We guard business parks and logistics yards at night, and one guard can't be everywhere.
We want an outdoor security patrol robot that drives rounds by itself, watches, and lets people call our control room.

1. Volume: 60 a year.
2. Gates and van: at most 700 mm wide, 950 mm long and 1,450 mm high, and 105 kg without extras.
3. Patrol speed 1.5 m/s. It climbs wet 10° ramps, stays parked on them, and crosses 15 mm joints and drain covers without losing drive.
4. It turns on the spot, and moves sideways out of a narrow place.
5. It runs 6.5 hours on a charge. It backs onto our existing 48 V, 15 A docks: two sprung contacts, 60 mm apart and 202 mm above the ground, stand 40 mm out of the dock's face.
6. It works in rain: IP55.
7. It senses people and obstacles all round, with no more than 40° hidden in total. Cameras look ahead, behind and to both sides from at least 1 m up.
8. It stops before a kerb or dock edge from full speed. A touch on any side stops it.
9. A passer-by can call us, and can stop it by hand from the side or from behind.
10. It carries our computer (170 x 126 x 56 mm, 12 V, 30 W, M4 threads on a 100 mm square) and up to 5 kg of optional sensors.
11. One technician can change the battery or a failed wheel drive on site, with the upper part left on. A dead robot can be pushed away.
12. Cost: €22,000 to build, and €60,000 for all tooling.
13. We are a small robot builder with machining, sheet metal, welding and assembly. Local suppliers cast, forge, extrude, mould, form and print, cut gears, and make rubber parts and circuit boards.

**Design reasoning**

**What the yard asks of one wheel**

1. I size for 105 kg plus 5 kg of sensors: 1,079 N, or 270 N a wheel. A 10° ramp takes 187 N and rolling about 22 N. A skidding tyre puts 0.8 x 270 = 216 N sideways into its leg.

**Moving sideways on wet ground**

2. All four wheels are driven and steered. Two driven wheels with castors can't go sideways, and with half the weight on them they need a friction of 0.35 on the ramp; four need 0.18. Mecanum wheels go sideways, but their small rollers suffer from grit and 15 mm joints.

3. Each wheel is 165 mm across, with a direct-drive motor in its hub; 174 rpm gives 1.5 m/s. The ramp asks 209 N x 0.0825 m / 4 = 4.3 N m a wheel, against 5 rated and 12 peak. Power-off brakes of 9 N m hold 436 N in all, against 187.

4. The steering axis passes through the tyre's middle. An offset of 60 mm would turn the peak drive force of 145 N into 8.7 N m of steering load. Here only scrub remains: 216 N on a patch radius of about 15 mm, or 3.2 N m. The servo gives 0.16 N m x 25 x 3 x 0.8 = 9.6 N m, through a 25:1 gearbox and a 20:60 gear pair. Range is ±90°; a finger meets a hard stop 5° further on.

5. Four rigid wheels would leave one in the air over a joint. Each leg therefore slides ±10 mm on two 12 mm rods against a 14.6 N/mm spring. A 15 mm bump under one wheel shares out as about 4 mm, or 55 N, a spring. The rods take the leg's bending: (216 x 180 + 270 x 41) N mm over two sections of 169 mm³ gives 148 MPa. They are hardened stainless 420.

6. The spindle turns in two 25 x 47 x 12 bearings, 70 mm apart. The 216 N, 224 mm below the lower one, loads the upper with about 690 N and bends the spindle to 35 MPa at the lower seat. The wheel's lead climbs through the spindle's 14 mm bore, so steering twists it and doesn't drag it round.

**Seeing out all round**

7. One 16-line lidar looks out of an open waist, 498 mm up. On the roof its lowest beam, at 15°, would first meet the ground 5 m away. Here the deck's lip cuts the view off at about 13°, and the ground is seen from 2.2 m. Two corner lidars would cost a second sensor.

8. Four posts carry the upper body past it. Their 30 mm pillars begin 287 mm from the lidar's axis and hide 6° each. Leads set the posts' size: a 50.8 x 19.05 mm steel tube leaves 16 mm inside, and 15 mm holes pass the plugs.

**Tall head, low weight**

9. Cameras above 1 m make the robot tall, so the 15.6 kg battery lies low between the frame's uprights, from 157 to 261 mm. I estimate the centre of mass below 480 mm, still to be tested. Half the track is 216 mm, so it tips sideways at 24°, or at 22° once the springs have given way.

10. The frame is 25.4 x 1.5 mm steel tube, welded in a jig. A side skid puts 43 N m into a cross tube: 40 MPa.

**Edges, people and buttons**

11. Two floor sensors tilt 40° forward and meet the ground 360 mm ahead of the bumper. At 3.75 m/s² the robot stops from 1.5 m/s in 300 mm. Going down a 10° ramp that could tip it, since the limit there is about 3.4, and only 3.0 once the springs have dived. So the controller, which knows the ramps from the route map, goes down them at 1 m/s and brakes at 2 there, in 250 mm; elsewhere it caps braking at 3: 375 mm. The front wheels stand 164 mm behind the bumper, which leaves about 150 mm for reaction. A stop button or bumper closes the brakes whatever the controller caps: 436 N on 96 kg is 4.5 m/s². Down a ramp that leaves 2.8, too near the 3.0; sideways it exceeds the 4.0 that 22° allows. A way to close them in steps must be worked out before release.

12. A pressure-sensing rubber edge runs round each end and on along both flanks, until the two are 4 mm apart in the middle. Ending at the wheels, they would leave 484 mm of each flank bare. The edge switches after 3 mm and gives 10 more, enough only for 0.15 m/s. The controller slows the robot to that within 600 mm of anything that lidar or ultrasonic sensors see.

13. A red button on each flank calls the control room and also stops the robot, because people will take it for an emergency stop. With one on the left only, a passer-by on the right would have to walk round a moving robot. A third stop button is at the back of the head. A safety relay removes torque; computer and radio stay on.

**Energy and rain**

14. 48 V x 37 Ah = 1,776 Wh. At 215 W that lasts 8.3 hours, and 6.6 once the battery is worn to 80%; 30 Ah would then last only 5.4. Holding the brakes open takes 56 W of it, the price of brakes that close when power fails.

15. Air enters low at the front into a walled-off wet box, and leaves downward from the back panel. About 25 m³/h carries off 75 W with a rise of 9 K.

**Covers within the tooling money**

16. The large curved covers are vacuum-formed ABS, 3 mm thick with 1.5° of draft. Injection tools for shells over 500 mm high would use up the €60,000, and printing them would raise the unit cost. Face, brow and doors have bosses and undercuts, so they are sintered PA12.

**Making**

- Pillars (240 a year), panel blocks (840) and port flap: moulded in aluminium tools, with draft on the cores.
- Other small bonded ABS blocks and ribs: printed. Front and rear panels and skirts: cut from flat ABS; the panels' lower edges are then bent.
- Hubs, housings and sleeves: turned 6061. Legs, yokes and steering plates: milled 6061.
- Axles and spindles: turned stainless 303. Gears: hobbed and case-hardened 16MnCr5.
- Trays, guards, lower and upper plate, and mast: laser-cut 5052, bent where needed. Belly pan: steel, bent at its ends.
- Frame: sawn tube and laser-cut plates, coated after welding. The module dowels' holes are drilled in a jig after welding, so weld distortion doesn't set the track.
- Bought: motors, brakes, servos, bearings, batteries, drivers, safety parts, sensors, computer, lights and cables.

**Assembly and service**

1. Weld and coat the frame. Build four corner modules on the bench.
2. Bring each module in sideways onto two dowels, and stand loose spacers on it. Add the lower plate with lidar and posts; four M6 bolts a corner clamp the stack from below.
3. Fit lower deck, pillars, upper deck and upper plate.
4. Slide in drivers and switchgear from the sides and boards from the ends. Raise the pan, then push the battery onto its plug-in dock from the front.
5. Bolt on the mast, lower the upper body over it, and plug in its leads through the side doors.
6. Fit chassis panels, bumpers and skirts.

For a failed wheel drive, the frame is propped, bumpers, skirt and side panel come off, the module's leads are unplugged, the four bolts and the spacers are drawn out, and the module leaves sideways. For the battery, the front bumper, front panel and two straps come off.

**Check against the brief**

- Volume: the processes suit 60 a year.
- Size: met, 611 x 831 x 1,300 mm over the bumpers and light bar, against 700 x 950 x 1,450.
- Mass: to be weighed. The parts add up to about 96 kg, with 3 for the larger battery that the run time needs and 1.3 for the bumpers' length along the flanks. Further sensors come on top, and less than a tenth is left below the 105.
- Speed, ramp and parking: met by calculation, except that it may go down ramps at only 1 m/s; whether the rounds allow that has to be asked. Grip on a wet ramp and 15 mm joints: to be tested.
- Turning on the spot and moving sideways: met; the wheels turn 49° to spin and 90° to go sideways.
- Run time: to be tested. To last when worn to 80%, the battery must hold 215 x 6.5 / 0.8 = 1,750 Wh, so it has 37 Ah. By calculation that gives 8.3 hours new and 6.6 worn, then only 2% in hand. Frame, dock and backup battery leave no room to grow, so a supplier must still confirm that this fits the case of 180 x 470 x 104 mm, at about 200 Wh a litre.
- Dock: met in place. The pads lie 60 mm apart, 202 mm up and 32 mm behind the bumper's face, so the contacts can be pressed in by up to 8 mm before the bumper touches the dock. The buyer must still say whether that stroke is enough, and whether the dock charges to the 54 V or so that 15 LiFePO4 cells need.
- IP55: to be tested.
- All-round sensing: met for people on their feet, 24° hidden of the 40° allowed. Low things on the ground nearer than 2.2 m: missed, as they are below the lidar's view. A person lying there could be hit at full speed, so ultrasonic sensors must also look out low down on all four sides. Their number and places are still to be worked out, and room for a second sensor hub, as all 20 plugs of the first are taken. Soft clothing echoes weakly, so they must be tried on a clothed dummy. Cameras: met, the lowest of the four at 1,166 mm, against 1,000.
- Stopping at an edge: to be tested forwards. Missed backwards, sideways and for an edge met aslant, because both sensors look straight ahead. Only the route map keeps the robot from those. Floor sensors for each are still to be worked out: their places, their reach, and the speed that way to match it. What this list calls missed is not in the model that follows, and what is missed against falls and collisions holds up its release. So does a trial of the braking limits on a ramp, against tipping.
- Touch on any side: met, but missed for a post or an ankle in the very middle of a flank. The edges' end caps don't switch, which leaves 24 + 4 + 24 = 52 mm there without feeling. A round post 80 mm thick sinks 40 - √(40² - 26²) = 10 mm into the caps before it meets the edges beside them, and they switch 3 mm later, with all 13 mm used up. A thinner one isn't felt, and a thicker one is felt late. Edges that switch right to their ends are still to be found.
- Call: met on both sides. Hand stop: met there and from behind.
- Computer: met in size and fixing, on a shelf with holes 100 mm square. Its supply is open: the rail gives 13.6 V, not 12, so unless the buyer's computer takes that, a 12 V converter must be added. Optional sensors: met for those that work inside the body. The upper plate and drives carry 5 kg, four M5 threads in the plate, 160 x 150 mm apart, hold them, and the network switch has one plug left. Their supply is not in the model yet, as the sensor hub is full; the second hub must have fused ways for them too. Missed for any that must look out: which these are has to be known before their openings and brackets can be worked out.
- Battery and drive change: met in layout; times to be tested. Pushing: met while the wheels stand parallel, and missed when they don't; a key switch opens the brakes from a backup battery, but the steering has no power then. The key switch must also feed the servos and the controller board that commands them, from a supply that is still to be sized, so that the wheels are first set parallel. If a servo or that board is what failed, the wheel has to be turned by hand against its gearbox; the effort is to be tested.
- Cost and tooling: not costed; prices must be added up against the €22,000 and €60,000 before release. Formed covers, welded tube, one lidar and four equal corners serve them.

Other trade-offs and open points: the bushes' friction makes small bumps feel stiff, and the wheel's lead passes frame and guard with only about 3 mm at full spring travel, so its loop still needs a guide against chafing. The bumpers' arms stand free for some 350 mm along the flanks: pushed inward they rest on the skirt, but a foot on an arm's end bends it at about 250 N. A grown person weighs some three times that, so the arms need a deeper bar or a bracket below.

design.py (build123d, millimetres) builds the pieces and their assembly, and ends with product, the parts list, where each made piece names the folder of its shop programs. Its other words: bodies: what moves as one, the first standing still; joins: how the copies of a body hold; joints: a tree, each at 0 in the pose drawn; stops: copies that meet at the end of a range; couples: gears, screws, belts and cables; rolls: how it runs on the floor; springs: their two ends; cables: drawn only; order: each copy with the way it comes from, and how far; show: about six seconds of the product at work; along: threaded on before the wire is fixed; yearly: how many are made in a year; spec: the ratings, loads, sizes and flows of such a product; drives: what moves each axis; tools: tool points with their payload. Part 1 of 6:

FILE: design.py
"""Outdoor security patrol robot: four steered hub wheels, an open lidar waist and a tapered upper body.

Millimetres and degrees. The front looks toward -y, and the robot's left is +x.
"""

import math
from functools import cache

from build123d import *


# ---------------------------------------------------------------- stock
THIN, SHEET, PLATE, HEAVY = 1.9, 3.04, 4.76, 6.35  # sheet metal gauges
TUBE, TUBE_WALL = 25.4, 1.5
WALL = 3  # formed and printed covers
DRAFT = 1.5  # of the formed covers, in hollow tools
SEAM = 1  # gap between covers
BOND, SEAM_BOND, WIDE_BOND = 0.1, 0.15, 0.2  # glue lines: the usual one, between two trimmed edges, and on the free side of a formed sheet

# ---------------------------------------------------------------- chassis
TRACK, WHEELBASE, WHEEL_D = 432, 504, 165
AXLE_Z = WHEEL_D / 2
CHASSIS = (270, 380, 80)  # half width, half length, corner radius
CHASSIS_Z = (166, 340)
CHASSIS_TUCK = [(166, 4), (174, 1.5), (188, 0)]  # height, how far the lower edge rolls in
END_PANEL_W, END_TUCK = 298, (176, 10)  # its lower edge rolls in from this height, round this radius
END_SLOT, END_SLOT_AT = (28, 8), (119, 184)
SKIRT = [(160, 114, 5), (208, 166, 14), (254, 166), (186, 230, 45)]  # rear half of the outline, in y and z
SKIRT_T, SKIRT_BEVEL, SKIRT_BEVEL_ANGLE = 8, 6, 30
# Each skirt is the hatch of a bay: with two screws out from below, it drops clear of the bumpers and comes away
HATCH_W, HATCH_TOP, HATCH_R, SKIRT_DROP = 300, 216, 12, 84
SKIRT_RIB, SKIRT_HOOK, SKIRT_SCREW_AT = (20, 7, 8), 10, (252, 105)  # a rib's width, depth and foot; how far it hooks up behind the panel
STRIP_H, STRIP_W, UPPER_STRIP_W, LED_T = 6, 6.5, 12, 2
BUMPER_Z, BUMPER_OUT, BUMPER_END = 162.5, 12.5, 26  # centre height, the bar's centre line outside the chassis, y of the rubber's ends: the caps leave 4 between them on each flank
BUMPER_BAR, BUMPER_EDGE = (HEAVY, 19.05), (20, 25, 8)  # the rubber (depth in front of the bar, height, radius) grips a flat bar from above and below
BUMPER_CAP_L, BUMPER_BAND, BUMPER_TENON = 24, (10, 2), 12  # the cap's band: width, and how far it stands proud on top

# ---------------------------------------------------------------- waist
# Rows: height, half width, half length, corner radius.
LOWER_DECK_Z = CHASSIS_Z[1] + STRIP_H + 2 * BOND
LOWER_DECK = [(372, 269, 379, 79), (396, 228, 331, 76), (416, 180, 264, 80), (426, 150, 196, 96), (433, 130, 152, 108), (448, 108, 120, 98), (482, 66, 70, 64)]
UPPER_DECK_Z, UPPER_BAND, UPPER_RIM = 662, (241, 337, 56), (240, 336, 55)
UPPER_DECK = [(623, 240, 336, 55), (598, 198, 280, 58), (579, 162, 224, 70), (571, 142, 178, 90), (564, 126, 146, 104), (549, 106, 118, 96), (515, 66, 70, 64)]
LIDAR_D, LIDAR_H, LIDAR_Z = 103, 72, 462
DECK_COVER, DECK_COVER_Y = (120, 78, 8), -308
PILLAR_ANGLE, PILLAR_T, PILLAR_WALL, PILLAR_FLARE, PILLAR_SPIGOT = 56.5, 30, 2.5, 8, 6
PILLAR_INNER, PILLAR_OUTER = 287, [(433, 360), (432, 425), (390, 600), (390, 640)]  # its edges, from the lidar's axis, and their heights
PILLAR_SEAMS = [(430, 432, 6), (392, 590, 11)]  # where they meet the outer edge, and how they slope toward the lidar
MOULD_DRAFT, ROUTER_ANGLE = 0.6, 45
SONAR_Z, SONAR_D, SONAR_BEZEL = 644, 20, 26
CLIFF_AT, CLIFF_WINDOW = (72, -277), (44, 28, 5)
CLIFF_TILT, CLIFF_BODY, CLIFF_NOSE, CLIFF_BRACKET = 40, (42, 24, 44), (-274.5, 601.5), (70, 24, 16)  # the nose in y and z; the bracket's width, flange and tail
LIDAR_SEAL = (LIDAR_D - 0.6, 120, 2)

# ---------------------------------------------------------------- upper body
COLLAR_SEAL, COLLAR_SEAL_FITTED = (8, 4), 2.6  # width and thickness of the sponge strip between collar and diffuser
COLLAR_Z = UPPER_DECK_Z + BOND + STRIP_H + COLLAR_SEAL_FITTED
BODY_Z, ROOF_Z = 684, 1213
COLLAR = [(COLLAR_Z, 236, 332, 52), (BODY_Z, 203, 299, 34)]
COLLAR_OPENING = (360, 502, 20, (0, 15))  # it lies 13 or more inside the body's wall all round
COLLAR_FOOT, COLLAR_GRIP, COLLAR_FOOT_X, COLLAR_FOOT_Y = (30, 10, 12), (10, 5), 150, (-125, 50, 228)  # width, sole and heel; the jaw's reach and thickness
FACE_LEAN, SIDE_LEAN, REAR_LEAN = 25.5, 6.5, 12.6
FACE_CROWN, FACE_PROUD = 620, 18
BODY_R, BROW_R, NAPE_R = 18, 48, 22
FACE = Plane((0, -254, 802), (1, 0, 0), (0, -math.cos(math.radians(FACE_LEAN)), math.sin(math.radians(FACE_LEAN))))
SIDE = Plane((196, 0, 690), (0, 1, 0), (math.cos(math.radians(SIDE_LEAN)), 0, math.sin(math.radians(SIDE_LEAN))))
REAR = Plane((0, 287, 690), (-1, 0, 0), (0, math.cos(math.radians(REAR_LEAN)), math.sin(math.radians(REAR_LEAN))))
# On the side plane: y, and the distance up the slope.
SCOOP = [(-66, 112, 30), (26, 34, 30), (330, 14), (230, 482), (84, 440, 20), (62, 418, 20)]
SCOOP_FLOOR = [(-2, 132, 14), (56, 71, 14), (330, 32), (230, 468), (104, 416, 10), (93, 404, 10)]
SCOOP_DEPTH = 14
SIDE_DOOR = [(1, 133, 12), (57, 74, 12), (274, 43, 4), (186, 432, 4), (166, 438, 6), (97, 404, 12)]
SIDE_DOOR_T, SIDE_DOOR_BEVEL = 17, 8
SIDE_DOOR_GRIP = [(32, 136, 2), (66, 103, 2), (70, 136, 2)]
# Behind each door a hand reaches the sockets on the mast. The door hooks in at its rear edge, and one screw in its grip holds it
DOORWAY = [(42, 192, 14), (130, 87, 14), (243, 70, 14), (167, 405, 14), (111, 388, 14)]
DOOR_SCREW_AT, DOOR_HOOKS, DOOR_HOOK_W = (58, 125.5), (0.15, 0.5, 0.85), 20
DOOR_SEAL_W, DOOR_SEAL_T, DOOR_SEAL_FITTED = 8, 6, 3.8  # thick enough to take up the play of hooks and screw
HEAD_WINDOW = [(4, 474, 6), (159, 471, 4), (150, 507, 6), (26, 507, 10)]
WINDOW_T, SIDE_CAMERA_AT = 1.5, (103, 489)
BUTTON_AT, BUTTON_D, PANEL_HOLE = (-8, 400), 60, 22.5
PORT_AT, PORT, PORT_DEPTH, PORT_TAB = (-94, 39), (128, 58, 26), 22, (32, 11)
PORT_BORE, PORT_LIP, PORT_BEAD, PORT_BEAD_Z = 3.7, (3, 9), 0.6, -9  # the cup's inside, in from the outline; the flap's lip and its bead
VENT_Z, VENT_PITCH, VENT_H, VENT_R, VENT_ROWS = 698, 12, 8, 3.5, 4
FRONT_VENTS, SIDE_VENTS, SIDE_VENT_DEPTH = [(-8, 54), (60, 161)], (-280, -186), 27
# On the face plane: x, and the distance up the slope.
FACE_EDGE_R, FACE_SEAM = 9, 348
FACE_OUTLINE = [(166, 786, 58), (114, 1250)]  # seen from the front, in x and z
BROW_PROUD, BROW_END = 12, 53
VISOR_SEAL = (3.5, 11.5)  # face and brow each press a closed ring of sponge strip, which lies from and to so far inside their rims
RECESS = [(116, 120, 8), (116, 276, 14)]
DISPLAY, DISPLAY_ACTIVE, DISPLAY_TILT = (190, 112), (166, 88), 5
SCREEN = FACE.location * Pos(0, 190, -16) * Rot(-DISPLAY_TILT, 0, 0)
OVAL_V, OVAL, OVAL_DEPTH = 92, (68, 22), 16  # the oval is seen from the front: its camera looks level
FACE_HATCH = [(98, 2, 2), (52, 58, 8)]
FACE_TAB = [(36, 319, 5), (60, FACE_SEAM + 4)]
MIC_V, MIC_BAR, MIC_PITCH, MIC_HIGH = 368, (152, 14), 38, 5
POD_W, POD = 104, [(-72, 1140), (-98, 1174, 4), (-68, 1232, 6), (6, 1230), (6, 1140)]  # side outline, in y and z
POD_GLASS_D, POD_BORE, POD_DEPTH = 36, 27, 17  # behind the glass the camera looks level
FACE_OPENINGS = [(114, 60, 275), (52, 362, 448)]  # half width, from and to
FACE_SCREWS, BROW_SCREWS, ROOF_SCREW_AT = [(130, 80), (100, 312)], [(90, 385)], (70, 30)
SKY_ANTENNA, SKY_ANTENNA_Y = (36, 36, 11), -35  # under the pod's roof, ahead of the light bar and above the mast
# On the rear plane
BACK, BACK_V, BACK_GAP, BACK_FLANGE = (354, 440, 14), 216, 28, 2.7
BACK_PLINTH, PLINTH_SUNK = [(230, 350, 24), (290, 400, 40)], 6
BACK_SCREWS, LID_SPACER_L = [(x, (k - 1.5) * 137) for x in (-165, 165) for k in range(4)], 14
LID_H = BACK_FLANGE + LID_SPACER_L
BACK_BOLTS, BACK_BOLT_X, BACK_BOLT_HOLE = (135, 340), 81, 7
REAR_CAMERA_AT, STOP_BUTTON_D = (45, 488), 40  # the emergency stop mirrors the camera
# Warm air leaves high up into the back panel, and out of its underside, where no rain falls: 25 m3/h carry off 75 W with a rise of 9 K
OUTLET_D, OUTLET_X, OUTLET_V, VENT_FILTER, EXHAUSTS = 25, (18, 50), (305, 337, 369), (142, 104, 8), (7, 28, 15)  # the exhausts' count, pitch and level
LIGHT_BAR, LIGHT_BAR_Y, LIGHT_BAR_Z = (316, 150, 34), 100, (1245, 1300)  # width, depth, corner cut
BAR_FOOT, BAR_FOOT_X = (34, 84, 5), 98
FOOT_LUG, FOOT_LUG_AT = (13, 24, 4), (111, 16)  # behind each foot; its x, and the angle round the roof's rear edge
BAR_RAIL, BAR_RAIL_Y = (12, 15), (-46, 46)  # width and height of the two rails under the light bar

# ---------------------------------------------------------------- hub wheel, along its axle from the tyre's middle
# Turned outlines are (diameter, z); a third number is a radius, or a chamfer if negative.
RIM_D, RIM_HALF, FLANGE_D, FLANGE_Z, CAP_D, CAP_Z = 128, 19, 134, 22, 104, 31
TYRE = [(RIM_D, -RIM_HALF), (FLANGE_D + 1, -RIM_HALF), (FLANGE_D + 1, -FLANGE_Z), (153, -23, 8), (WHEEL_D, -9, 16), (WHEEL_D, 0)]
TYRE_GROOVES = (-5, 5)
MAGNET_D, MAGNET_Z, STATOR_D, STATOR_Z, WEB_Z = 112, (-10, 12), 101, (-9, 11), (-5, -2)
HUB_FLOOR, COVER_SCREW_PCD, BRAKE_D, BRAKE_PCD, ARMATURE_PCD = 18, 120, 70, 53, 42
CAP_BEARING, CAP_BEARING_Z = (12, 28, 8), 19  # 6001
COVER_BEARING, COVER_BEARING_Z = (20, 32, 7), -20  # 6804
CAP_SEAT, COVER_SEAT = CAP_BEARING[1] - 0.015, COVER_BEARING[1] - 0.015  # M7, as the outer rings turn; both bearings have C3 play
CAP_JOURNAL, COVER_JOURNAL = CAP_BEARING[0] - 0.01, COVER_BEARING[0] - 0.01  # g6: the inner rings stand still, and slide on
CAP_SHIM = (12.1, 16, 0.5)  # picked in steps of 0.05 before the hub is closed, to give the brake its gap
COVER_SHIM, HUB_FLOAT, BRAKE_GAP = (20.1, 23, 0.3), 0.05, 0.2  # the cover's shim is picked to leave the hub its float
HUB_SEAL, HUB_SEAL_Z = (20, 30, 4), -26
HUB_SHELL_OUTSIDE = [(0, CAP_Z), (CAP_D, CAP_Z, -1.5), (CAP_D, FLANGE_Z, 1), (FLANGE_D, FLANGE_Z, -0.5), (FLANGE_D, RIM_HALF), (RIM_D, RIM_HALF), (RIM_D, -RIM_HALF, -0.5)]
HUB_SHELL_INSIDE = [(MAGNET_D, -RIM_HALF, -0.5), (MAGNET_D, MAGNET_Z[1]), (106, MAGNET_Z[1]), (106, HUB_FLOOR), (CAP_SEAT, HUB_FLOOR, -0.5), (CAP_SEAT, 27), (22, 27), (22, 28), (0, 28)]
HUB_COVER_OUTSIDE = [(44, -26.5, -0.5), (44, -FLANGE_Z, 1), (FLANGE_D, -FLANGE_Z, -0.5), (FLANGE_D, -RIM_HALF), (MAGNET_D - 0.04, -RIM_HALF), (MAGNET_D - 0.04, -16.5, -0.5), (44, -16.5, 1), (44, -13, -0.5)]
HUB_COVER_INSIDE = [(COVER_SEAT, -13, -0.5), (COVER_SEAT, COVER_BEARING_Z), (28, COVER_BEARING_Z), (28, -22), (30, -22), (30, -26.5, -0.5)]
AXLE_END, AXLE_THREAD, AXLE_SEAT, AXLE_BORE, AXLE_BORE_END = -64, (16, 1.5), 17, 9, -5.5
AXLE_WASHER = (17, 30, 2)  # hardened, between shoulder and carrier: the nut's 35 N m then press the aluminium with 24 MPa
AXLE_COLLAR_Z, AXLE_SHOULDER_Z = COVER_BEARING_Z + COVER_BEARING[2] + COVER_SHIM[2] + HUB_FLOAT, CAP_BEARING_Z - CAP_SHIM[2]
LEG_X = (-54, -28)  # the carrier's faces, from the steering axis
AXLE = [(16, AXLE_END, -1), (16, -54.5), (14, -54.5), (14, -51.5), (AXLE_SEAT - 0.02, -51.5, -0.5), (AXLE_SEAT - 0.02, LEG_X[1]), (COVER_JOURNAL, LEG_X[1], -0.3), (COVER_JOURNAL, AXLE_COLLAR_Z),
        (23, AXLE_COLLAR_Z), (23, WEB_Z[0]), (16.01, WEB_Z[0]), (16.01, 11.5), (15, 12), (15, AXLE_SHOULDER_Z), (CAP_JOURNAL, AXLE_SHOULDER_Z), (CAP_JOURNAL, 26.5, -0.5)]
AXLE_FLAT, AXLE_FLAT_Z, AXLE_KEY, AXLE_KEY_Z = 7.5, (-48, -34), (4, 4, 10), 2
LEAD_EXIT, LEAD_EXIT_Z, BRAKE_WAY, BRAKE_WAY_AT = 6, -8.8, 5, polar(30, 32)  # across the axle's collar, and through the stator's web
ENCODER_RING, ENCODER_Z, READ_HEAD, READ_HEAD_X = (44.1, 56, 3), -16.5, (8, 12, 7.5), 25
CLIP_GROOVE = (15.2, 9, 10.1)  # DIN 471: diameter, from, to

# ---------------------------------------------------------------- suspension, from the steering axis
BUMP, DROOP = 10, 10  # up and down from ride height, to rubber stops
CARRIER_W, CARRIER_Z, SPRING_SEAT_Z, SPRING_POCKET = 74, (58, 166), 112, 21
LOWER_BUSH_Z, UPPER_BUSH_Z = CARRIER_Z[0] + DROOP, CARRIER_Z[1] - 1  # middles 83 apart: under 200 N on the tyre they rub with 40 N
DRAIN_D, DRAIN_Z = 8, SPRING_SEAT_Z - 2
ROD_X, ROD_PITCH, ROD_D, ROD_Z, ROD_THREAD_L = -41, 46, 11.98, (54, 198), 14
BUSH_D, BUSH_L, WIPER_D, BUFFER, BUMP_PAD = 14, 15, 11.9, (SPRING_POCKET + 0.2, 3), (24, 24, 4)
BUSH_BORE, BUSH_PRESS = 12.06, 0.06  # 12 E10 in an H7 seat; a loose bush is wider, inside and out, by its interference
SPRING_WIRE, SPRING_D, SPRING_COILS, SPRING_FREE = 3, 20, 11.5, 82  # 14.6 N/mm: 190 N at ride height, 44 at full droop
YOKE_Z, YOKE_CHANNEL, YOKE_PCD, YOKE_PILOT, YOKE_COUNTERBORE = (180, 202), (10, 18), 45, 34, (9.5, 8)
SPRING_TOP_Z, CHANNEL_Z = YOKE_Z[0] + 1, YOKE_Z[1] - YOKE_CHANNEL[1]
WHEEL_LEAD, LEAD_GRIP_T, LEAD_GRIP_X, LEAD_GRIP_Z = 7, 6, -48, 189
WHEEL_PLUG, WHEEL_PLUG_ARM, WHEEL_PLUG_X = (13, 12, 10), (10, 14), -70  # diameter, length and spigot; the arm that points up the leg
LEAD_LOOP = [(WHEEL_PLUG_X, 101), (-81, 148), (-81, 190.5), (0, 187)]  # in x and z; at full bump it keeps 3 from rail and guard
LEAD_BUSH = (15, 19)  # bore and seat, in the lower plate over the spindle
YOKE = [(LEG_X[0], -CARRIER_W / 2, 4), (-20, -CARRIER_W / 2, 20), (31, -26, 22), (31, 26, 22), (-20, CARRIER_W / 2, 20), (LEG_X[0], CARRIER_W / 2, 4)]
DOWEL_AT, DOWEL_SLOT = (23, 0), (5, 4.03, 2)  # a radial slot in the spindle's flange: the spigot centres the yoke, and the dowel only clocks it

# ---------------------------------------------------------------- steering
STEER_RANGE = 90  # the stop finger meets a spacer 5 degrees further on
STEER_BEARING, STEER_BEARING_Z = (25, 47, 12), (218, 288)  # 6005
STEER_SEAT = STEER_BEARING[1] - 0.015  # M7: a tighter seat would take up the bearings' play
STEER_SEAL, STEER_SEAL_Z = (30, 47, 6), 211.5
STEER_SLEEVE = (25.2, 30, STEER_BEARING_Z[0] + STEER_BEARING[2], STEER_BEARING_Z[1])  # bore, outside, from, to
STEER_PLATE_Z, HOUSING_D, HOUSING_PCD = (293, 302), 56, 65
STEER_PLATE = [(-88, -76, 12), (30, -76, 12), (49.5, -30, 12), (49.5, 30, 12), (30, 76, 12), (-88, 76, 12)]
HOUSING_OUTSIDE = [(HOUSING_D, 211, -0.5), (HOUSING_D, 285, 1), (76, 285, -0.5), (76, STEER_PLATE_Z[0]), (HOUSING_D - 0.03, STEER_PLATE_Z[0]), (HOUSING_D - 0.03, 301, -0.5)]
HOUSING_INSIDE = [(STEER_SEAT, 301, -0.5), (STEER_SEAT, 288), (42, 288), (42, 230), (STEER_SEAT, 230), (STEER_SEAT, 211, -0.5)]
SPINDLE_BORE, SPINDLE_TOP, SPINDLE_FLANGE_Z, SPINDLE_THREAD = 14, 336, 209, (25, 1.5, 325)
SPINDLE = [(YOKE_PILOT - 0.03, 199.5, -0.5), (YOKE_PILOT - 0.03, YOKE_Z[1]), (56, YOKE_Z[1], -0.5), (56, SPINDLE_FLANGE_Z, -0.5), (30, SPINDLE_FLANGE_Z), (30, 218, -0.5),
           (25.01, 218), (25.01, 229.5), (24.99, 230), (24.99, 300), (24.98, 300.5), (24.98, SPINDLE_TOP, -1)]  # only the lower bearing is pressed on
MODULE, GEAR_TEETH, PINION_TEETH, BACKLASH = 1.5, 60, 20, 0.08
SERVO_X = -MODULE * (GEAR_TEETH + PINION_TEETH) / 2
GEAR_Z, GEAR_HUB_Z, GEAR_HUB_D, GEAR_HOLES, PINION_Z = (305.5, 316.5), (300, 324), (32, 40), (6, 62, 14), (305, 317)
GEAR_KEY, GEAR_KEY_Z, KEYWAY_Z, KEYWAY_DEPTH = (5, 5, 20), 313.5, 303.5, 3
SERVO_D, SERVO_L, SERVO_PCD, SERVO_PILOT, SERVO_SHAFT = 42, 85, 35, 25, 10
FINGER_W, FINGER_L, FINGER_RING, STOP_PIN, STOP_PIN_AT = 14.2, 73, 66, (6, 24), (-25, 0)
LIMIT_AT, SPACER_Y, SPACER_D, SPACER_H = (11, 67), 56, (6.4, 12), 50
SPACER_AT, MODULE_DOWELS, DOWEL_PROUD = [(x, y) for x in (18, -70) for y in (-SPACER_Y, SPACER_Y)], [(-26, y) for y in (-SPACER_Y, SPACER_Y)], 3
CASE_D, CASE_TOP, CASE_WALL, CASE_MOUTH, CASE_PCD, CASE_EAR_ANGLE = (99, 48.5), 323.3, 2, 58, 112, 50  # the gear case, round gear and pinion

# ---------------------------------------------------------------- frame and what it carries
TUBE_R = 2.5
FRAME_TOP, RAIL_X, RAIL_Z, RAIL_L = STEER_PLATE_Z[0] - PLATE, 105, 123, 690
CROSS_L, CROSS_OFFSET = 500, 75
CROSS_Y = (WHEELBASE / 2 - CROSS_OFFSET, WHEELBASE / 2 + CROSS_OFFSET)
UPRIGHT_Z = (RAIL_Z + TUBE, FRAME_TOP - TUBE)
PAD, PAD_AT = (112, 34, 4), (-26, 61)
NOSE_Y, NOSE_TOP = (CROSS_Y[1] + TUBE / 2, 374), UPRIGHT_Z[0] + HEAVY
TAB_X, TAB_W, TAB_BOLT_Y, TAB_BOLT_PITCH, TAB_WEB = 88, 52, 358, 30, (244, -364)
PAN_W, PAN_END, PAN_FLARE, PAN_TOP, PAN_SCREW_Y = 232, 349, 150, 147, (-332, -90, 90, 332)  # its flared ends show under the bumpers
BATTERY, BACKUP, BACKUP_Y = (180, 470, 104), (151, 94, 65), 255
STRAP_W, STRAP_PAD_X, STRAP_PEG_X, STRAP_FOOT, FOAM_T, FOAM_FITTED = 25, 55, 18, 24, 3, 2.1
BATTERY_Y, BATTERY_Z, BATTERY_HANDLE = FOAM_FITTED + BATTERY[1] / 2 - NOSE_Y[0], NOSE_TOP + THIN, (110, 32, 12)  # it slides in over the front nose plate
CRADLE_W, CRADLE_FRONT, CRADLE_SCREW_Y, CRADLE_RELIEF = 130, -335, (-300, -100, 100), 20
BATTERY_DOCK, DOCK_Z, DOCK_NOSE, DOCK_PIN, DOCK_PIN_X, DOCK_SCREW_X = (116, 36, 16), 26, (70, 22, 12), (8, 22), 46, 50
BAY_PLATE, BAY_Z, BAY_SCREW_PITCH = (380, 106, 6), sum(UPRIGHT_Z) / 2, 60
DRIVER_AT, CONTACTOR_AT, RELAY_AT = [(-76.5, 0), (76.5, 0)], (20, 0), (106, 0)
RELAY_BOX, RELAY_BOX_H, RELAY_LID_H, RELAY_SEAL_T, RELAY_RAIL_Z, RELAY_PITCH = (80, 110, 6), 95, 20, 1, 6, 21
GUARD_W, GUARD_OUT, GUARD_Z, GUARD_FLANGE = 307, 261, (147, 260), (188, 80)
CONTACT_Z, CONTACT_X, CONTACT_PAD, CONTACT_SCREW_X, ISOLATOR_Z, RELEASE_X = 202, (-30, 30), (40, 14), (-64, 64), 238, -56
LOWER_PLATE_Z, LOWER_PLATE_INSET = STEER_PLATE_Z[1] + SPACER_H, 9
LOWER_PLATE_TOP = LOWER_PLATE_Z + PLATE
BAY_WINDOW, BAY_WINDOW_X, EDGE_TRIM = (105, 270, 20), 178, (1.5, 5)  # the wall and the lips of the trim round it
UPPER_PLATE_Z, UPPER_PLATE_INSET = UPPER_DECK_Z - PLATE, 5  # level with the rim, so that it backs the diffuser
UPPER_PLATE_TOP = UPPER_PLATE_Z + PLATE
POST, POST_R, POST_FOOT, POST_FOOT_PITCH, POST_CAP_PITCH, POST_WAY = (50.8, 19.05), 322, (92, 36, 5), (74, 20), 32, 15
PANEL_BLOCK_REACH, DECK_BLOCK_REACH, BLOCK_W, END_BLOCK_X = 16, 17, 30, 126
STANDOFF_D, BOARD_POST_L, HOOD_POST_L, PANEL_POST_L = {3: 4.2, 4: 7.1}, 8, 5, 20  # clinched standoffs
PEDESTAL, PEDESTAL_FOOT, PEDESTAL_R, LIDAR_LEAD_AT, LIDAR_DOWEL_X = (104, 90), 26, 4, (0, -28), 32
POWER_BOARD, POWER_BOARD_Y, CONTROL_BOARD, CONTROL_BOARD_Y, BOARD_T = (210, 140), 251, (130, 90), 274, 1.6
TRAY_W, TRAY_LIP, TRAY_SCREW_X, THERMAL_PAD, THERMAL_PAD_Y = 244, 24, (-60, 60), (200, 34, 7), -10
HOOD_H, HOOD_WALL, HOOD_ROOM, HOOD_FLANGE, HOOD_DRAFT, HOOD_GROMMET = 38, 2, 4, 12, 3, 16
GASKET_T, GASKET_FITTED = 4.5, HOOD_POST_L - THIN
GUIDE_D, GUIDE_SEAT, GUIDE_Y, GUIDE_PLAY = 20, 6, 195, 0.5
MAST_X, MAST_TOP, MAST_FRONT, MAST_KNEE, MAST_HEEL, MAST_FOOT, MAST_FLANGE, BEND_R = 95, 1090, (-80, 48), 760, 255, 25, (110, 380, 26), 2
MAST_SCREW_Y = (-55, 90, 230)
SHELF_Z, SHELF_Y, SHELF_L, SHELF_LIP, SHELF_PITCH, VESA = (790, 915, 1030), 115, 130, 24, 80, 100
DUCT_Y, DUCT_Z, DUCT_FALL = -166, (696.5, 830), 1.5  # its back, the tops of its floor and roof there, and the floor's fall to the lowest vents
BAFFLE, BAFFLE_Z = (180, 26, 22), (726, 825)  # width, depth, foot
FAN_AT, FAN_T, FAN_PITCH, SPEAKER_AT, SPEAKER_D = (45, 780), 25, 71.5, (138, 742), 50
HUB_AT, AMPLIFIER_AT, INTERFACE_AT = (0, -115), (0, -20), (0, 35)
GUARD_UNITS = {"Brake chopper": (212, -72), "Release converter": (212, 84)}  # on the left splash guard's floor; on the right one, the fuse block takes the chopper's place
# Bought boxes: width, length, height, and how many sockets they have.
UNITS = {"Wheel driver": (124, 97, 31, 7), "Fuse block": (100, 64, 36, 7), "Sensor hub": (170, 64, 28, 20), "Amplifier": (80, 50, 24, 4),
         "Brake chopper": (100, 56, 28, 1), "Release converter": (74, 56, 24, 3), "Lidar interface": (80, 40, 24, 2),
         "Computer": (170, 126, 56, 10), "Network switch": (84, 120, 36, 9), "Router": (84, 120, 28, 3), "Positioning unit": (84, 120, 26, 2), "Antenna": (84, 120, 38, 1)}
EAR, SOCKET_PITCH, SOCKET_H = 8, 16, 5
# Plugs on the boards: x, y from the board's middle.
CONVERTER_X = [29 * k - 88 for k in range(6)] + [89]  # the last has two blocking diodes at its side
POWER_PLUGS = {**{f"servo {k + 1}": (x, 36) for k, x in enumerate(CONVERTER_X[:4])}, "controller": (36, 36), "upper body": (62, 36), "backup": (92, 50), "drive in": (-84, -54), "logic in": (84, -54)}
CONTROL_PLUGS = {"power": (-44, 34), "driver 1": (12, 34), "driver 2": (44, 34), "relay": (-44, -34), "strip": (-14, -34), "battery": (14, -34), "upper body": (44, -34)}


# ================================================================ features
def tan(degrees):
    return math.tan(math.radians(degrees))


def polar(r, degrees):
    return r * math.cos(math.radians(degrees)), r * math.sin(math.radians(degrees))


def both_sides(half):
    """A whole outline from its half at +x, which runs upward."""
    return [*half, *[(-x, *rest) for x, *rest in reversed(half)]]


def oblong(width, length, r=0, at=(0, 0)):
    return [(at[0] + a * width / 2, at[1] + b * length / 2, r) for a, b in ((-1, -1), (1, -1), (1, 1), (-1, 1))]


def inset(corners, by):
    """An anticlockwise outline moved inward; its radii keep their centres where they can."""
    moved = []
    for before, (x, y, *r), after in zip([corners[-1], *corners], corners, [*corners[1:], corners[0]]):
        a = Vector(x - before[0], y - before[1]).normalized()
        b = Vector(after[0] - x, after[1] - y).normalized()
        shift = Vector(-a.Y - b.Y, a.X + b.X) * (by / (1 + a.dot(b)))
        radius = max(r[0] - math.copysign(1, a.cross(b).Z) * by, 1) if r and r[0] else 0
        moved.append((x + shift.X, y + shift.Y, radius))
    return moved


def chamfered(corners):
    """Puts two plain corners in the place of each chamfered one."""
    plain = []
    for before, (x, y, *r), after in zip([corners[-1], *corners], corners, [*corners[1:], corners[0]]):
        if r and r[0] < 0:
            plain += [tuple(Vector(x, y) - Vector(to[0] - x, to[1] - y).normalized() * r[0])[:2] for to in (before, after)]
        else:
            plain.append((x, y, *r))
    return plain


def folded(path, t, r):
    """The section of a sheet, t thick, whose middle follows path round bends of inside radius r."""
    sides = []
    for points in (path, path[::-1]):
        ways = [Vector(q[0] - p[0], q[1] - p[1]).normalized() for p, q in zip(points, points[1:])]
        for (x, y), a, b in zip(points, [ways[0], *ways], [*ways, ways[-1]]):
            shift, turn = Vector(-a.Y - b.Y, a.X + b.X) * (t / 2 / (1 + a.dot(b))), a.cross(b).Z
            sides.append((x + shift.X, y + shift.Y, 0 if abs(turn) < 1e-9 else r if turn > 0 else r + t))
    return sides


def region(corners):
    """The face inside corners (x, y) or (x, y, radius); a negative radius is a chamfer."""
    corners = chamfered(corners)
    face = Face(Wire.make_polygon([corner[:2] for corner in corners]))
    for x, y, *r in corners:
        if r and r[0]:
            face = face.fillet_2d(r[0], [min(face.vertices(), key=lambda v: math.dist((v.X, v.Y), (x, y)))])
    return face if face.normal_at().Z > 0 else -face


def level(on, offset):
    return (on if isinstance(on, Plane) else Plane(on)).offset(offset)


def prism(corners, start, end, on=Plane.XY, mode=Mode.ADD):
    """Extrudes an outline on a plane from one level to another."""
    with BuildSketch(level(on, start)) as sketch:
        add(region(corners))
    extrude(sketch.sketch, amount=end - start, mode=mode)


def windows(outlines, start, end, on=Plane.XY):
    """Cuts outlines on a plane from one level to another."""
    with BuildSketch(level(on, start)) as sketch:
        add([region(corners) for corners in outlines])
    extrude(sketch.sketch, amount=end - start, mode=Mode.SUBTRACT)


def taper(levels, on=Plane.XY, mode=Mode.ADD, ruled=True):
    """Lofts through (level, outline) pairs on a plane."""
    loft([level(on, offset).location * region(corners) for offset, corners in levels], ruled=ruled, mode=mode)


def turned(profile, mode=Mode.ADD):
    """Revolves an outline of (diameter, z) or (diameter, z, radius) about Z."""
    with BuildSketch(Plane.XZ) as sketch:
        add(region([(d / 2, *rest) for d, *rest in profile]))
    revolve(sketch.sketch, Axis.Z, mode=mode)


def ring(inner, outer, z0, z1, mode=Mode.ADD):
    turned([(inner, z0), (outer, z0), (outer, z1), (inner, z1)], mode)


def rounds(spots, d, start, end, on=Plane.XY, mode=Mode.ADD):
    """Bosses of diameter d at spots on a plane, from one level to another."""
    with BuildSketch(level(on, start)) as sketch:
        with Locations(*spots):
            Circle(d / 2)
    extrude(sketch.sketch, amount=end - start, mode=mode)


def holes(spots, d, start, end, on=Plane.XY):
    rounds(spots, d, start, end, on, Mode.SUBTRACT)


def hole_table(table, start, end, on=Plane.XY):
    """Through holes from a table of diameter: spots."""
    for d, spots in table.items():
        holes(spots, d, start, end, on)


def hexagon(across_flats, start, end):
    prism(circle_of(6, across_flats / math.cos(math.pi / 6)), start, end)


def circle_of(count, d, first=0):
    return [polar(d / 2, first + k * 360 / count) for k in range(count)]


def grid(dx, dy, at=(0, 0)):
    return [corner[:2] for corner in oblong(dx, dy, at=at)]


def facing(at, way, x=None):
    """A place whose z axis points that way."""
    return (Plane(at, x_dir=x, z_dir=way) if x else Plane(at, z_dir=way)).location


CENTRE = [(0, 0)]
FLIP = Rot(180, 0, 0)
HALF_TURNS = [Rot(0, 0, 0), Rot(0, 0, 180)]
FRONT_VIEW = Plane((0, 0, 0), (1, 0, 0), (0, -1, 0))  # x, z; levels run toward the front


# ================================================================ outer bodies
def plan(half_width, half_length, r, by=0):
    return inset(oblong(2 * half_width, 2 * half_length, r), by)


@cache
def chassis_side(wall=0, past=0):
    """The left of the chassis from seam to seam, less wall; past runs it on at its open edges."""
    a, b, r = CHASSIS
    seam = END_PANEL_W / 2 + SEAM
    x0, y0, y1 = seam - past - 10, b + (past + 10) * tan(DRAFT), b - (a - seam) * tan(DRAFT)
    outline = [(x0, -y0), (a, -y1, r), (a, y1, r), (x0, y0)]
    (z0, first), (z1, second) = CHASSIS_TUCK[:2]
    rows = [(z0 - past, first + past * (first - second) / (z1 - z0)), *CHASSIS_TUCK[1:], (CHASSIS_Z[1] + past, 0)]
    with BuildPart() as body:
        taper([(z, inset(outline, wall + tuck)) for z, tuck in rows])
        split(bisect_by=Plane.YZ.offset(seam - past))
    return body.part


@cache
def deck_body(upper, wall=0, past=0):
    """The lower deck, or the upper one that hangs over it: a band, and a crown that flows into the lidar's cone."""
    rows, rim, band, way = (UPPER_DECK, UPPER_DECK_Z, UPPER_BAND, -1) if upper else (LOWER_DECK, LOWER_DECK_Z, CHASSIS, 1)
    levels = []
    for k, (z, *size) in enumerate(rows):
        p, q = rows[max(k - 1, 0)], rows[min(k + 1, len(rows) - 1)]
        slope = math.atan2(abs(q[0] - p[0]), (p[1] - q[1] + p[2] - q[2]) / 2)
        down, inward = math.cos(slope), math.sin(slope)
        if k == 0:
            down, inward = (1 - math.sin(slope)) / math.cos(slope), 1
        if k == len(rows) - 1:
            down, inward = 1, math.tan(slope / 2)
        levels.append((z - way * wall * down, plan(*size, wall * inward)))
    with BuildPart() as body:
        taper([(rim - way * past, plan(*band, wall - past * band_draft(upper))), levels[0]])
        taper(levels, ruled=False)
    return body.part


def band_draft(upper):
    return 1 / (UPPER_DECK_Z - UPPER_DECK[0][0] if upper else LOWER_DECK[0][0] - LOWER_DECK_Z)


def drafted(plane, sign):
    """A plane through the middle seam that falls away by the draft on the left side."""
    return Plane(plane.location * Rot(0, sign * DRAFT, 0))


ROOF = drafted(Plane.XY.offset(ROOF_Z), 1)
NAPE = drafted(REAR, -1)
CROWN_SHIFT = FACE_CROWN * tan(DRAFT)


def on_front(x, v):
    """The place on the white front, at +x, whose z axis points out of it."""
    angle = math.degrees(math.asin((x + CROWN_SHIFT) / FACE_CROWN))
    return FACE.location * Pos(-CROWN_SHIFT, v, -FACE_PROUD - FACE_CROWN) * Rot(0, angle, 0) * Pos(0, 0, FACE_CROWN)


def mirrored(place):
    """The matching place on the robot's right."""
    plane = Plane(place)
    o, x, z = plane.origin, plane.x_dir, plane.z_dir
    return facing((-o.X, o.Y, o.Z), (-z.X, z.Y, z.Z), (x.X, -x.Y, -x.Z))


@cache
def hull(wall=0, past=0):
    """The left half of the upper body, less wall, with the scoop of its side door."""
    with BuildPart() as body:
        prism(oblong(400, 800, at=(200 - past, 0)), BODY_Z - past, ROOF_Z + 10)
        rounds([(-CROWN_SHIFT, FACE_PROUD + FACE_CROWN)], 2 * (FACE_CROWN - wall), -600, 900, FACE.location * Rot(-90, 0, 0), Mode.INTERSECT)
        for plane in (SIDE, NAPE, ROOF):
            split(bisect_by=plane.offset(-wall), keep=Keep.BOTTOM)
        fillet(body.faces().sort_by(Axis.Z)[-1].edges().sort_by(Axis.Y)[0], BROW_R - wall)
        fillet(body.faces().sort_by(Axis.Z)[-1].edges().sort_by(Axis.Y)[-1], NAPE_R - wall)
        fillet(body.faces().sort_by(Axis.X)[-1].edges().filter_by(lambda edge: edge.center().Z > BODY_Z + 1), BODY_R - wall)
        grow = -wall * tan(20)
        taper([(-SCOOP_DEPTH - wall, inset(SCOOP_FLOOR, grow)), (-wall, inset(SCOOP, grow)), (10, inset(SCOOP, grow))], SIDE, Mode.SUBTRACT)
        if wall > 0:  # the sheet gathers where the scoop runs out into the back
            floor = body.faces().filter_by(SIDE).sort_by(Axis(SIDE.origin, SIDE.z_dir))[0]
            edge = floor.edges().sort_by(SortBy.LENGTH)[-1]
            prism(circle_of(4, 2.2), 0, edge.length, Plane(edge @ 0, SIDE.z_dir, edge % 0), Mode.SUBTRACT)
    return body.part


@cache
def visor(wall=0):
    """The dark face and brow as one body, less wall; it runs back into the hull."""
    with BuildPart() as body:
        prism(oblong(400, 500, at=(0, BROW_END - wall - 250)), 700, ROOF_Z + BROW_PROUD - wall)
        rounds([(0, FACE_CROWN)], 2 * (FACE_CROWN - wall), -600, 900, FACE.location * Rot(-90, 0, 0), Mode.INTERSECT)
        fillet(body.faces().sort_by(Axis.Z)[-1].edges().sort_by(Axis.Y)[0], BROW_R + BROW_PROUD - wall)
        prism(inset(both_sides(FACE_OUTLINE), wall), -100, 400, FRONT_VIEW, Mode.INTERSECT)
        crown = body.faces().filter_by(GeomType.CYLINDER).sort_by(SortBy.AREA)[-1]
        fillet(crown.edges().sort_by(Axis.Z)[0], FACE_EDGE_R - wall)
        prism(oblong(500, 900, at=(0, 200)), -300, -110, FACE, Mode.SUBTRACT)
    return body.part


# ================================================================ chassis covers
HATCH = oblong(HATCH_W, 2 * (HATCH_TOP - GUARD_Z[0]), HATCH_R, (0, GUARD_Z[0]))


@cache
def make_side_panel():
    with BuildPart() as panel:
        add(chassis_side())
        add(chassis_side(WALL, 2), mode=Mode.SUBTRACT)
        windows([HATCH], GUARD_OUT, CHASSIS[0] + 1, Plane.YZ)
    return panel.part


def end_panel_section(thick, run_on=1):
    """In height and level; its lower edge rolls in as far as the side panels' does."""
    (knee, r), (low, tuck) = END_TUCK, CHASSIS_TUCK[0]
    return folded([(CHASSIS_Z[1], WALL / 2), (knee, WALL / 2), (knee - (knee - low) * run_on, WALL / 2 - tuck * run_on)], thick, r - (thick - WALL) / 2)


def end_panel_blank():
    prism(end_panel_section(WALL), -END_PANEL_W / 2, END_PANEL_W / 2, Plane.YZ)
    for side in (-1, 1):
        prism(oblong(*END_SLOT, 2, (side * END_SLOT_AT[0], END_SLOT_AT[1])), 0, WALL, mode=Mode.SUBTRACT)


@cache
def make_front_panel():
    with BuildPart() as panel:
        end_panel_blank()
    return panel.part


@cache
def make_rear_panel():
    """With the charging contacts, the isolator and the brake release"""
    with BuildPart() as panel:
        end_panel_blank()
        windows([oblong(CONTACT_PAD[0] + 1, CONTACT_PAD[1] + 1, 2, (x, CONTACT_Z)) for x in CONTACT_X], 0, WALL)
        hole_table({4.5: [(x, CONTACT_Z) for x in CONTACT_SCREW_X], PANEL_HOLE: [(0, ISOLATOR_Z), (RELEASE_X, ISOLATOR_Z)]}, 0, WALL)
    return panel.part


def skirt_edge():
    """The bevelled upper edge of the skirt, run on below its ends."""
    (y0, z0), (y1, z1, r) = SKIRT[-2:]
    return both_sides([(2 * y0 - y1, 2 * z0 - z1), (y1, z1, r)])


@cache
def make_skirt():
    with BuildPart() as skirt:
        prism(both_sides(SKIRT), 0, SKIRT_T)
        bevel, land = SKIRT_BEVEL / tan(SKIRT_BEVEL_ANGLE), SKIRT_T - SKIRT_BEVEL
        taper([(-1, inset(skirt_edge(), -(land + 1) / tan(SKIRT_BEVEL_ANGLE))), (SKIRT_T, inset(skirt_edge(), bevel))], mode=Mode.INTERSECT)
    return skirt.part


@cache
def make_skirt_rib():
    """Bonded to the skirt: its tip hooks up behind the side panel, and its foot is screwed under the splash guard."""
    (width, depth, foot), face, floor, x = SKIRT_RIB, CHASSIS[0], GUARD_Z[0], SKIRT_SCREW_AT[0]
    back, hook, tip = face - depth, face - WALL - BOND, HATCH_TOP + SKIRT_HOOK
    with BuildPart() as rib:
        prism([(x - 8, floor - foot), (face, floor - foot), (face, HATCH_TOP - SEAM), (hook, HATCH_TOP - SEAM), (hook, tip - 4), (hook - 2, tip), (back, tip), (back, floor, 1), (x - 8, floor)],
              -width / 2, width / 2, FRONT_VIEW)
        holes([(x, 0)], 4.5, floor - foot, floor)
    return rib.part


def strip_half(size, width):
    """The front half of a ring that follows a deck's rim."""
    prism(plan(*size), 0, STRIP_H)
    prism(plan(*size, width), 0, STRIP_H, mode=Mode.SUBTRACT)
    split(bisect_by=Plane.XZ.offset(BOND))


@cache
def make_lower_diffuser():
    with BuildPart() as strip:
        strip_half(CHASSIS, STRIP_W)
    return strip.part


@cache
def make_upper_diffuser():
    with BuildPart() as strip:
        strip_half(UPPER_RIM, UPPER_STRIP_W)
    return strip.part


def bumper_line(past=0):
    a, b, r = (size + BUMPER_OUT for size in CHASSIS)
    with BuildLine() as line:
        FilletPolyline((-a, past - BUMPER_END), (-a, -b), (a, -b), (a, past - BUMPER_END), radius=r)
    return line.wire()


BUMPER_START = facing((-CHASSIS[0] - BUMPER_OUT, -BUMPER_END, 0), (0, -1, 0), (1, 0, 0))  # x points toward the chassis


def bumper_section(proud=0):
    """Across the rubber edge, with its top raised by a height."""
    (depth, high, r), half = BUMPER_EDGE, BUMPER_BAR[0] / 2
    return [(-half - depth, -high / 2, r), (half, -high / 2, 1.5), (half, high / 2 + proud, 1.5), (-half - depth, high / 2 + proud, r)]


@cache
def make_bumper_edge():
    """A pressure-sensing rubber edge, whose lips grip the bar: it switches after 3, and gives 10 more."""
    line = bumper_line()
    with BuildPart() as edge:
        with BuildSketch(Plane(BUMPER_START)):
            add(region(bumper_section()))
            Rectangle(*BUMPER_BAR, mode=Mode.SUBTRACT)
            add(region(oblong(14, 19, 5, (-(BUMPER_BAR[0] + BUMPER_EDGE[0]) / 2, 0))), mode=Mode.SUBTRACT)  # the switching chamber
        sweep(path=line)
    return edge.part


@cache
def bumper_cap(way):
    """Hollow rubber on the bar's end, flush with the edge's front and underside: it gives as the edge does, and so lets it switch."""
    (band, proud), end = BUMPER_BAND, -way * BUMPER_CAP_L
    with BuildPart() as cap:
        prism(bumper_section(), 0, end)
        fillet(cap.faces().sort_by(Axis.Z)[0 if way > 0 else -1].edges(), 1.4)
        taper([(-way * (band + 1.5), inset(bumper_section(), 0.2)), (-way * band, bumper_section(proud)), (0, bumper_section(proud))])
        windows([inset(oblong(*BUMPER_BAR), -BOND)], 0, -way * (BUMPER_TENON + 0.5))
        windows([oblong(14, 19, 5, (-(BUMPER_BAR[0] + BUMPER_EDGE[0]) / 2, 0))], 0, end + 3 * way)
    return cap.part


# ================================================================ waist covers
POST_PLACES = [Rot(0, 0, angle) for angle in (PILLAR_ANGLE, PILLAR_ANGLE + 180, -PILLAR_ANGLE, 180 - PILLAR_ANGLE)]


def post_slots():
    slot = oblong(POST[0] + 4, POST[1] + 3, 5, (POST_R, 0))
    return [[(*tuple((place * Pos(x, y)).position)[:2], r) for x, y, r in slot] for place in POST_PLACES]


def deck_shell(upper):
    add(deck_body(upper))
    add(deck_body(upper, WALL, 2), mode=Mode.SUBTRACT)
    holes(CENTRE, LIDAR_D + 2 * SEAM, LIDAR_Z, LIDAR_Z + LIDAR_H)
    windows(post_slots(), LOWER_DECK[0][0], UPPER_DECK[0][0])


def deck_cover_outline(by=0):
    return inset(oblong(*DECK_COVER, (0, DECK_COVER_Y)), by)


@cache
def make_lower_deck():
    with BuildPart() as deck:
        deck_shell(False)
        prism(deck_cover_outline(-SEAM), LOWER_DECK[0][0], LIDAR_Z, mode=Mode.SUBTRACT)
    return deck.part


@cache
def make_deck_cover():
    """Lies flush in the lower deck; its flange is bonded on from below."""
    top, flange, under = deck_body(False), deck_body(False, WALL + WIDE_BOND, 2), deck_body(False, WALL + 2.2, 4)
    with BuildPart() as lip:
        add(flange)
        prism(deck_cover_outline(-8), LOWER_DECK[0][0], LIDAR_Z, mode=Mode.INTERSECT)
    with BuildPart() as cover:
        add(top)
        prism(deck_cover_outline(), LOWER_DECK[0][0], LIDAR_Z, mode=Mode.INTERSECT)
        add(lip.part)
        add(under, mode=Mode.SUBTRACT)
    return cover.part


def sonar_places():
    a, b, r = UPPER_BAND
    lean = (UPPER_DECK_Z - SONAR_Z) * band_draft(True)
    spots = [((0, r - b), -90), ((0, b - r), 90)] + [((x * (a - r), y * (b - r)), math.degrees(math.atan2(y, x))) for x in (1, -1) for y in (-1, 1)]
    return [Pos(*at, SONAR_Z) * Rot(0, 0, angle) * Pos(r - lean, 0, 0) * Rot(0, 90 + DRAFT, 0) for at, angle in spots]


CLIFFS = [(side * CLIFF_AT[0], CLIFF_AT[1]) for side in (1, -1)]
CLIFF_BACK = Pos(0, *CLIFF_NOSE) * Rot(-CLIFF_TILT, 0, 0) * Pos(0, 0, CLIFF_BODY[2])  # a sensor looks against this z axis
WEEPS, WEEP_D = [(0, -64), (0, 64)], 5  # drain the upper deck at its lowest place, beside the seal


@cache
def make_upper_deck():
    with BuildPart() as deck:
        deck_shell(True)
        windows([oblong(*CLIFF_WINDOW, at) for at in CLIFFS], LIDAR_Z, UPPER_DECK[0][0])
        add([Solid.make_cylinder(SONAR_D / 2, 12, level(place, -10)) for place in sonar_places()], mode=Mode.SUBTRACT)
        holes(WEEPS, WEEP_D, LIDAR_Z, LIDAR_Z + LIDAR_H)
    return deck.part


@cache
def make_lidar_seal():
    """Bonded inside each deck, its lip closes the gap round the lidar."""
    with BuildPart() as seal:
        ring(*LIDAR_SEAL[:2], 0, LIDAR_SEAL[2])
    return seal.part


def deck_height(upper, r):
    """Where a deck's outside lies under the pillar's middle, at r from the lidar's axis."""
    hits = [point.Z for point, _ in deck_body(upper).find_intersection_points(Axis((*polar(r, PILLAR_ANGLE), 0), (0, 0, 1)))]
    return min(hits) if upper else max(hits)


def blade_section(outer, z):
    """Across a pillar, whose x runs away from the lidar's axis."""
    draft = (z - (PILLAR_SEAMS[0][1] + PILLAR_SEAMS[1][1]) / 2) * tan(MOULD_DRAFT)
    return oblong(outer - PILLAR_INNER - draft, PILLAR_T - 2 * draft, 4.5, ((outer + PILLAR_INNER + draft) / 2, 0))


@cache
def blade(wall=0):
    with BuildPart() as body:
        taper([(z, inset(blade_section(outer, z), wall)) for outer, z in PILLAR_OUTER])
    return body.part


def pillar_seam(upper):
    """Its normal points into the middle piece."""
    r, z, slope = PILLAR_SEAMS[upper]
    return Plane(Pos(r, 0, z) * Rot(0, -slope if upper else slope, 0) * Rot(180 * upper, 0, 0))

@cache
def make_pillar():
    """The sleeve over a post, between foot and head."""
    outer, inner = blade(), blade(PILLAR_WALL)
    with BuildPart() as pillar:
        add(outer)
        add(inner, mode=Mode.SUBTRACT)
        for upper in (False, True):
            split(bisect_by=pillar_seam(upper).offset(SEAM / 2))
    return pillar.part


@cache
def pillar_flare(upper):
    """By which a pillar flows into a deck."""
    way, half, outer = -1 if upper else 1, PILLAR_T / 2 + (-1.6 if upper else 0.6), PILLAR_OUTER[1 + upper][0] - 6
    stations = [(PILLAR_INNER - PILLAR_FLARE, 0.15), (PILLAR_INNER + 3, 1), ((PILLAR_INNER + outer) / 2, 1), (outer, 1), (outer + 16, 1)]
    curve = [(1, -1.5), (1, 0.12), (0.55, 0.25), (0.2, 0.6), (0, 1.3)]
    levels = []
    for r, full in stations:
        z = deck_height(upper, min(r, outer))
        side = [(half + out * PILLAR_FLARE * full, z + way * PILLAR_FLARE * (up * (0.2 + 0.8 * full) if up > 0.2 else up)) for out, up in curve]
        levels.append((r, both_sides(side)))
    with BuildPart() as flare:
        taper(levels, Plane.YZ)
    return flare.part


@cache
def pillar_end(upper):
    """The foot or the head of the rear left pillar: it follows its deck, hugs the post, and has a spigot for the sleeve."""
    here, seam, knee = Rot(0, 0, -PILLAR_ANGLE), pillar_seam(upper), PILLAR_OUTER[2][1]
    outer, flare, deck = blade(), pillar_flare(upper), deck_body(upper, -BOND).moved(here)
    layers = []
    for wall, start, end in ((PILLAR_WALL + 0.15, -1, PILLAR_SPIGOT), (2 * PILLAR_WALL - 0.5, 0, PILLAR_SPIGOT), (PILLAR_WALL, -100, -PILLAR_WALL)):
        body = blade(wall)
        with BuildPart() as layer:
            add(body)
            prism(oblong(900, 900, at=(-458 if upper and start == -1 else 0, 0)), start, end, seam, Mode.INTERSECT)  # the head's spigot stops short of the leaning edge
        layers.append(layer.part)
    with BuildPart() as end:
        add([outer, flare])
        rims = [(knee - 40, plan(*UPPER_BAND, -12)), (knee - 10, plan(*UPPER_BAND, -6)), (knee + 8, plan(*UPPER_BAND, 1.4)), (650, plan(*UPPER_BAND, 1.4))]
        taper(rims if upper else [(LOWER_DECK[0][0] + 2, plan(*CHASSIS, 0.8)), (460, plan(*CHASSIS, 1.4))], here, Mode.INTERSECT)
        split(bisect_by=seam, keep=Keep.BOTTOM)
        add(layers[0])
        add([deck, *layers[1:]], mode=Mode.SUBTRACT)
        prism(oblong(POST[0] + 0.6, POST[1] + 0.6, at=(POST_R, 0)), 350, 650, mode=Mode.SUBTRACT)
    return end.part


def copy_of(shape, about=None):
    """A shape as it is, or mirrored."""
    with BuildPart() as part:
        add(shape)
        if about:
            mirror(about=about, mode=Mode.REPLACE)
    return part.part


@cache
def make_pillar_foot_a():
    """For the rear left and the front right post."""
    return copy_of(pillar_end(False))


@cache
def make_pillar_foot_b():
    """For the front left and the rear right post."""
    return copy_of(pillar_end(False), Plane.XZ)


@cache
def make_pillar_head_a():
    return copy_of(pillar_end(True))


@cache
def make_pillar_head_b():
    return copy_of(pillar_end(True), Plane.XZ)


# ================================================================ upper body covers
@cache
def collar_body(wall=0, past=0):
    (z0, *foot), (z1, *top) = COLLAR
    slope = math.atan2(z1 - z0, foot[0] - top[0])
    a, b, r = (low + (low - high) * past / (z1 - z0) for low, high in zip(foot, top))
    with BuildPart() as body:  # the corners slope less, and so move further in
        taper([(z0 - past, plan(a, b, r + 0.8 * wall, wall / math.sin(slope))), (z1 - wall, plan(*top, wall * math.tan(slope / 2)))])
    return body.part


@cache
def make_collar():
    with BuildPart() as collar:
        add(collar_body())
        add(collar_body(WALL, 1), mode=Mode.SUBTRACT)
        prism(oblong(*COLLAR_OPENING), COLLAR_Z, BODY_Z, mode=Mode.SUBTRACT)
    return collar.part


@cache
def make_collar_seal():
    """Stuck under the collar's edge, and drawn as thick as it is bought."""
    width, thick = COLLAR_SEAL
    with BuildPart() as seal:
        prism(plan(*COLLAR[0][1:]), -thick, 0)
        windows([plan(*COLLAR[0][1:], width)], -thick, 0)
    return seal.part
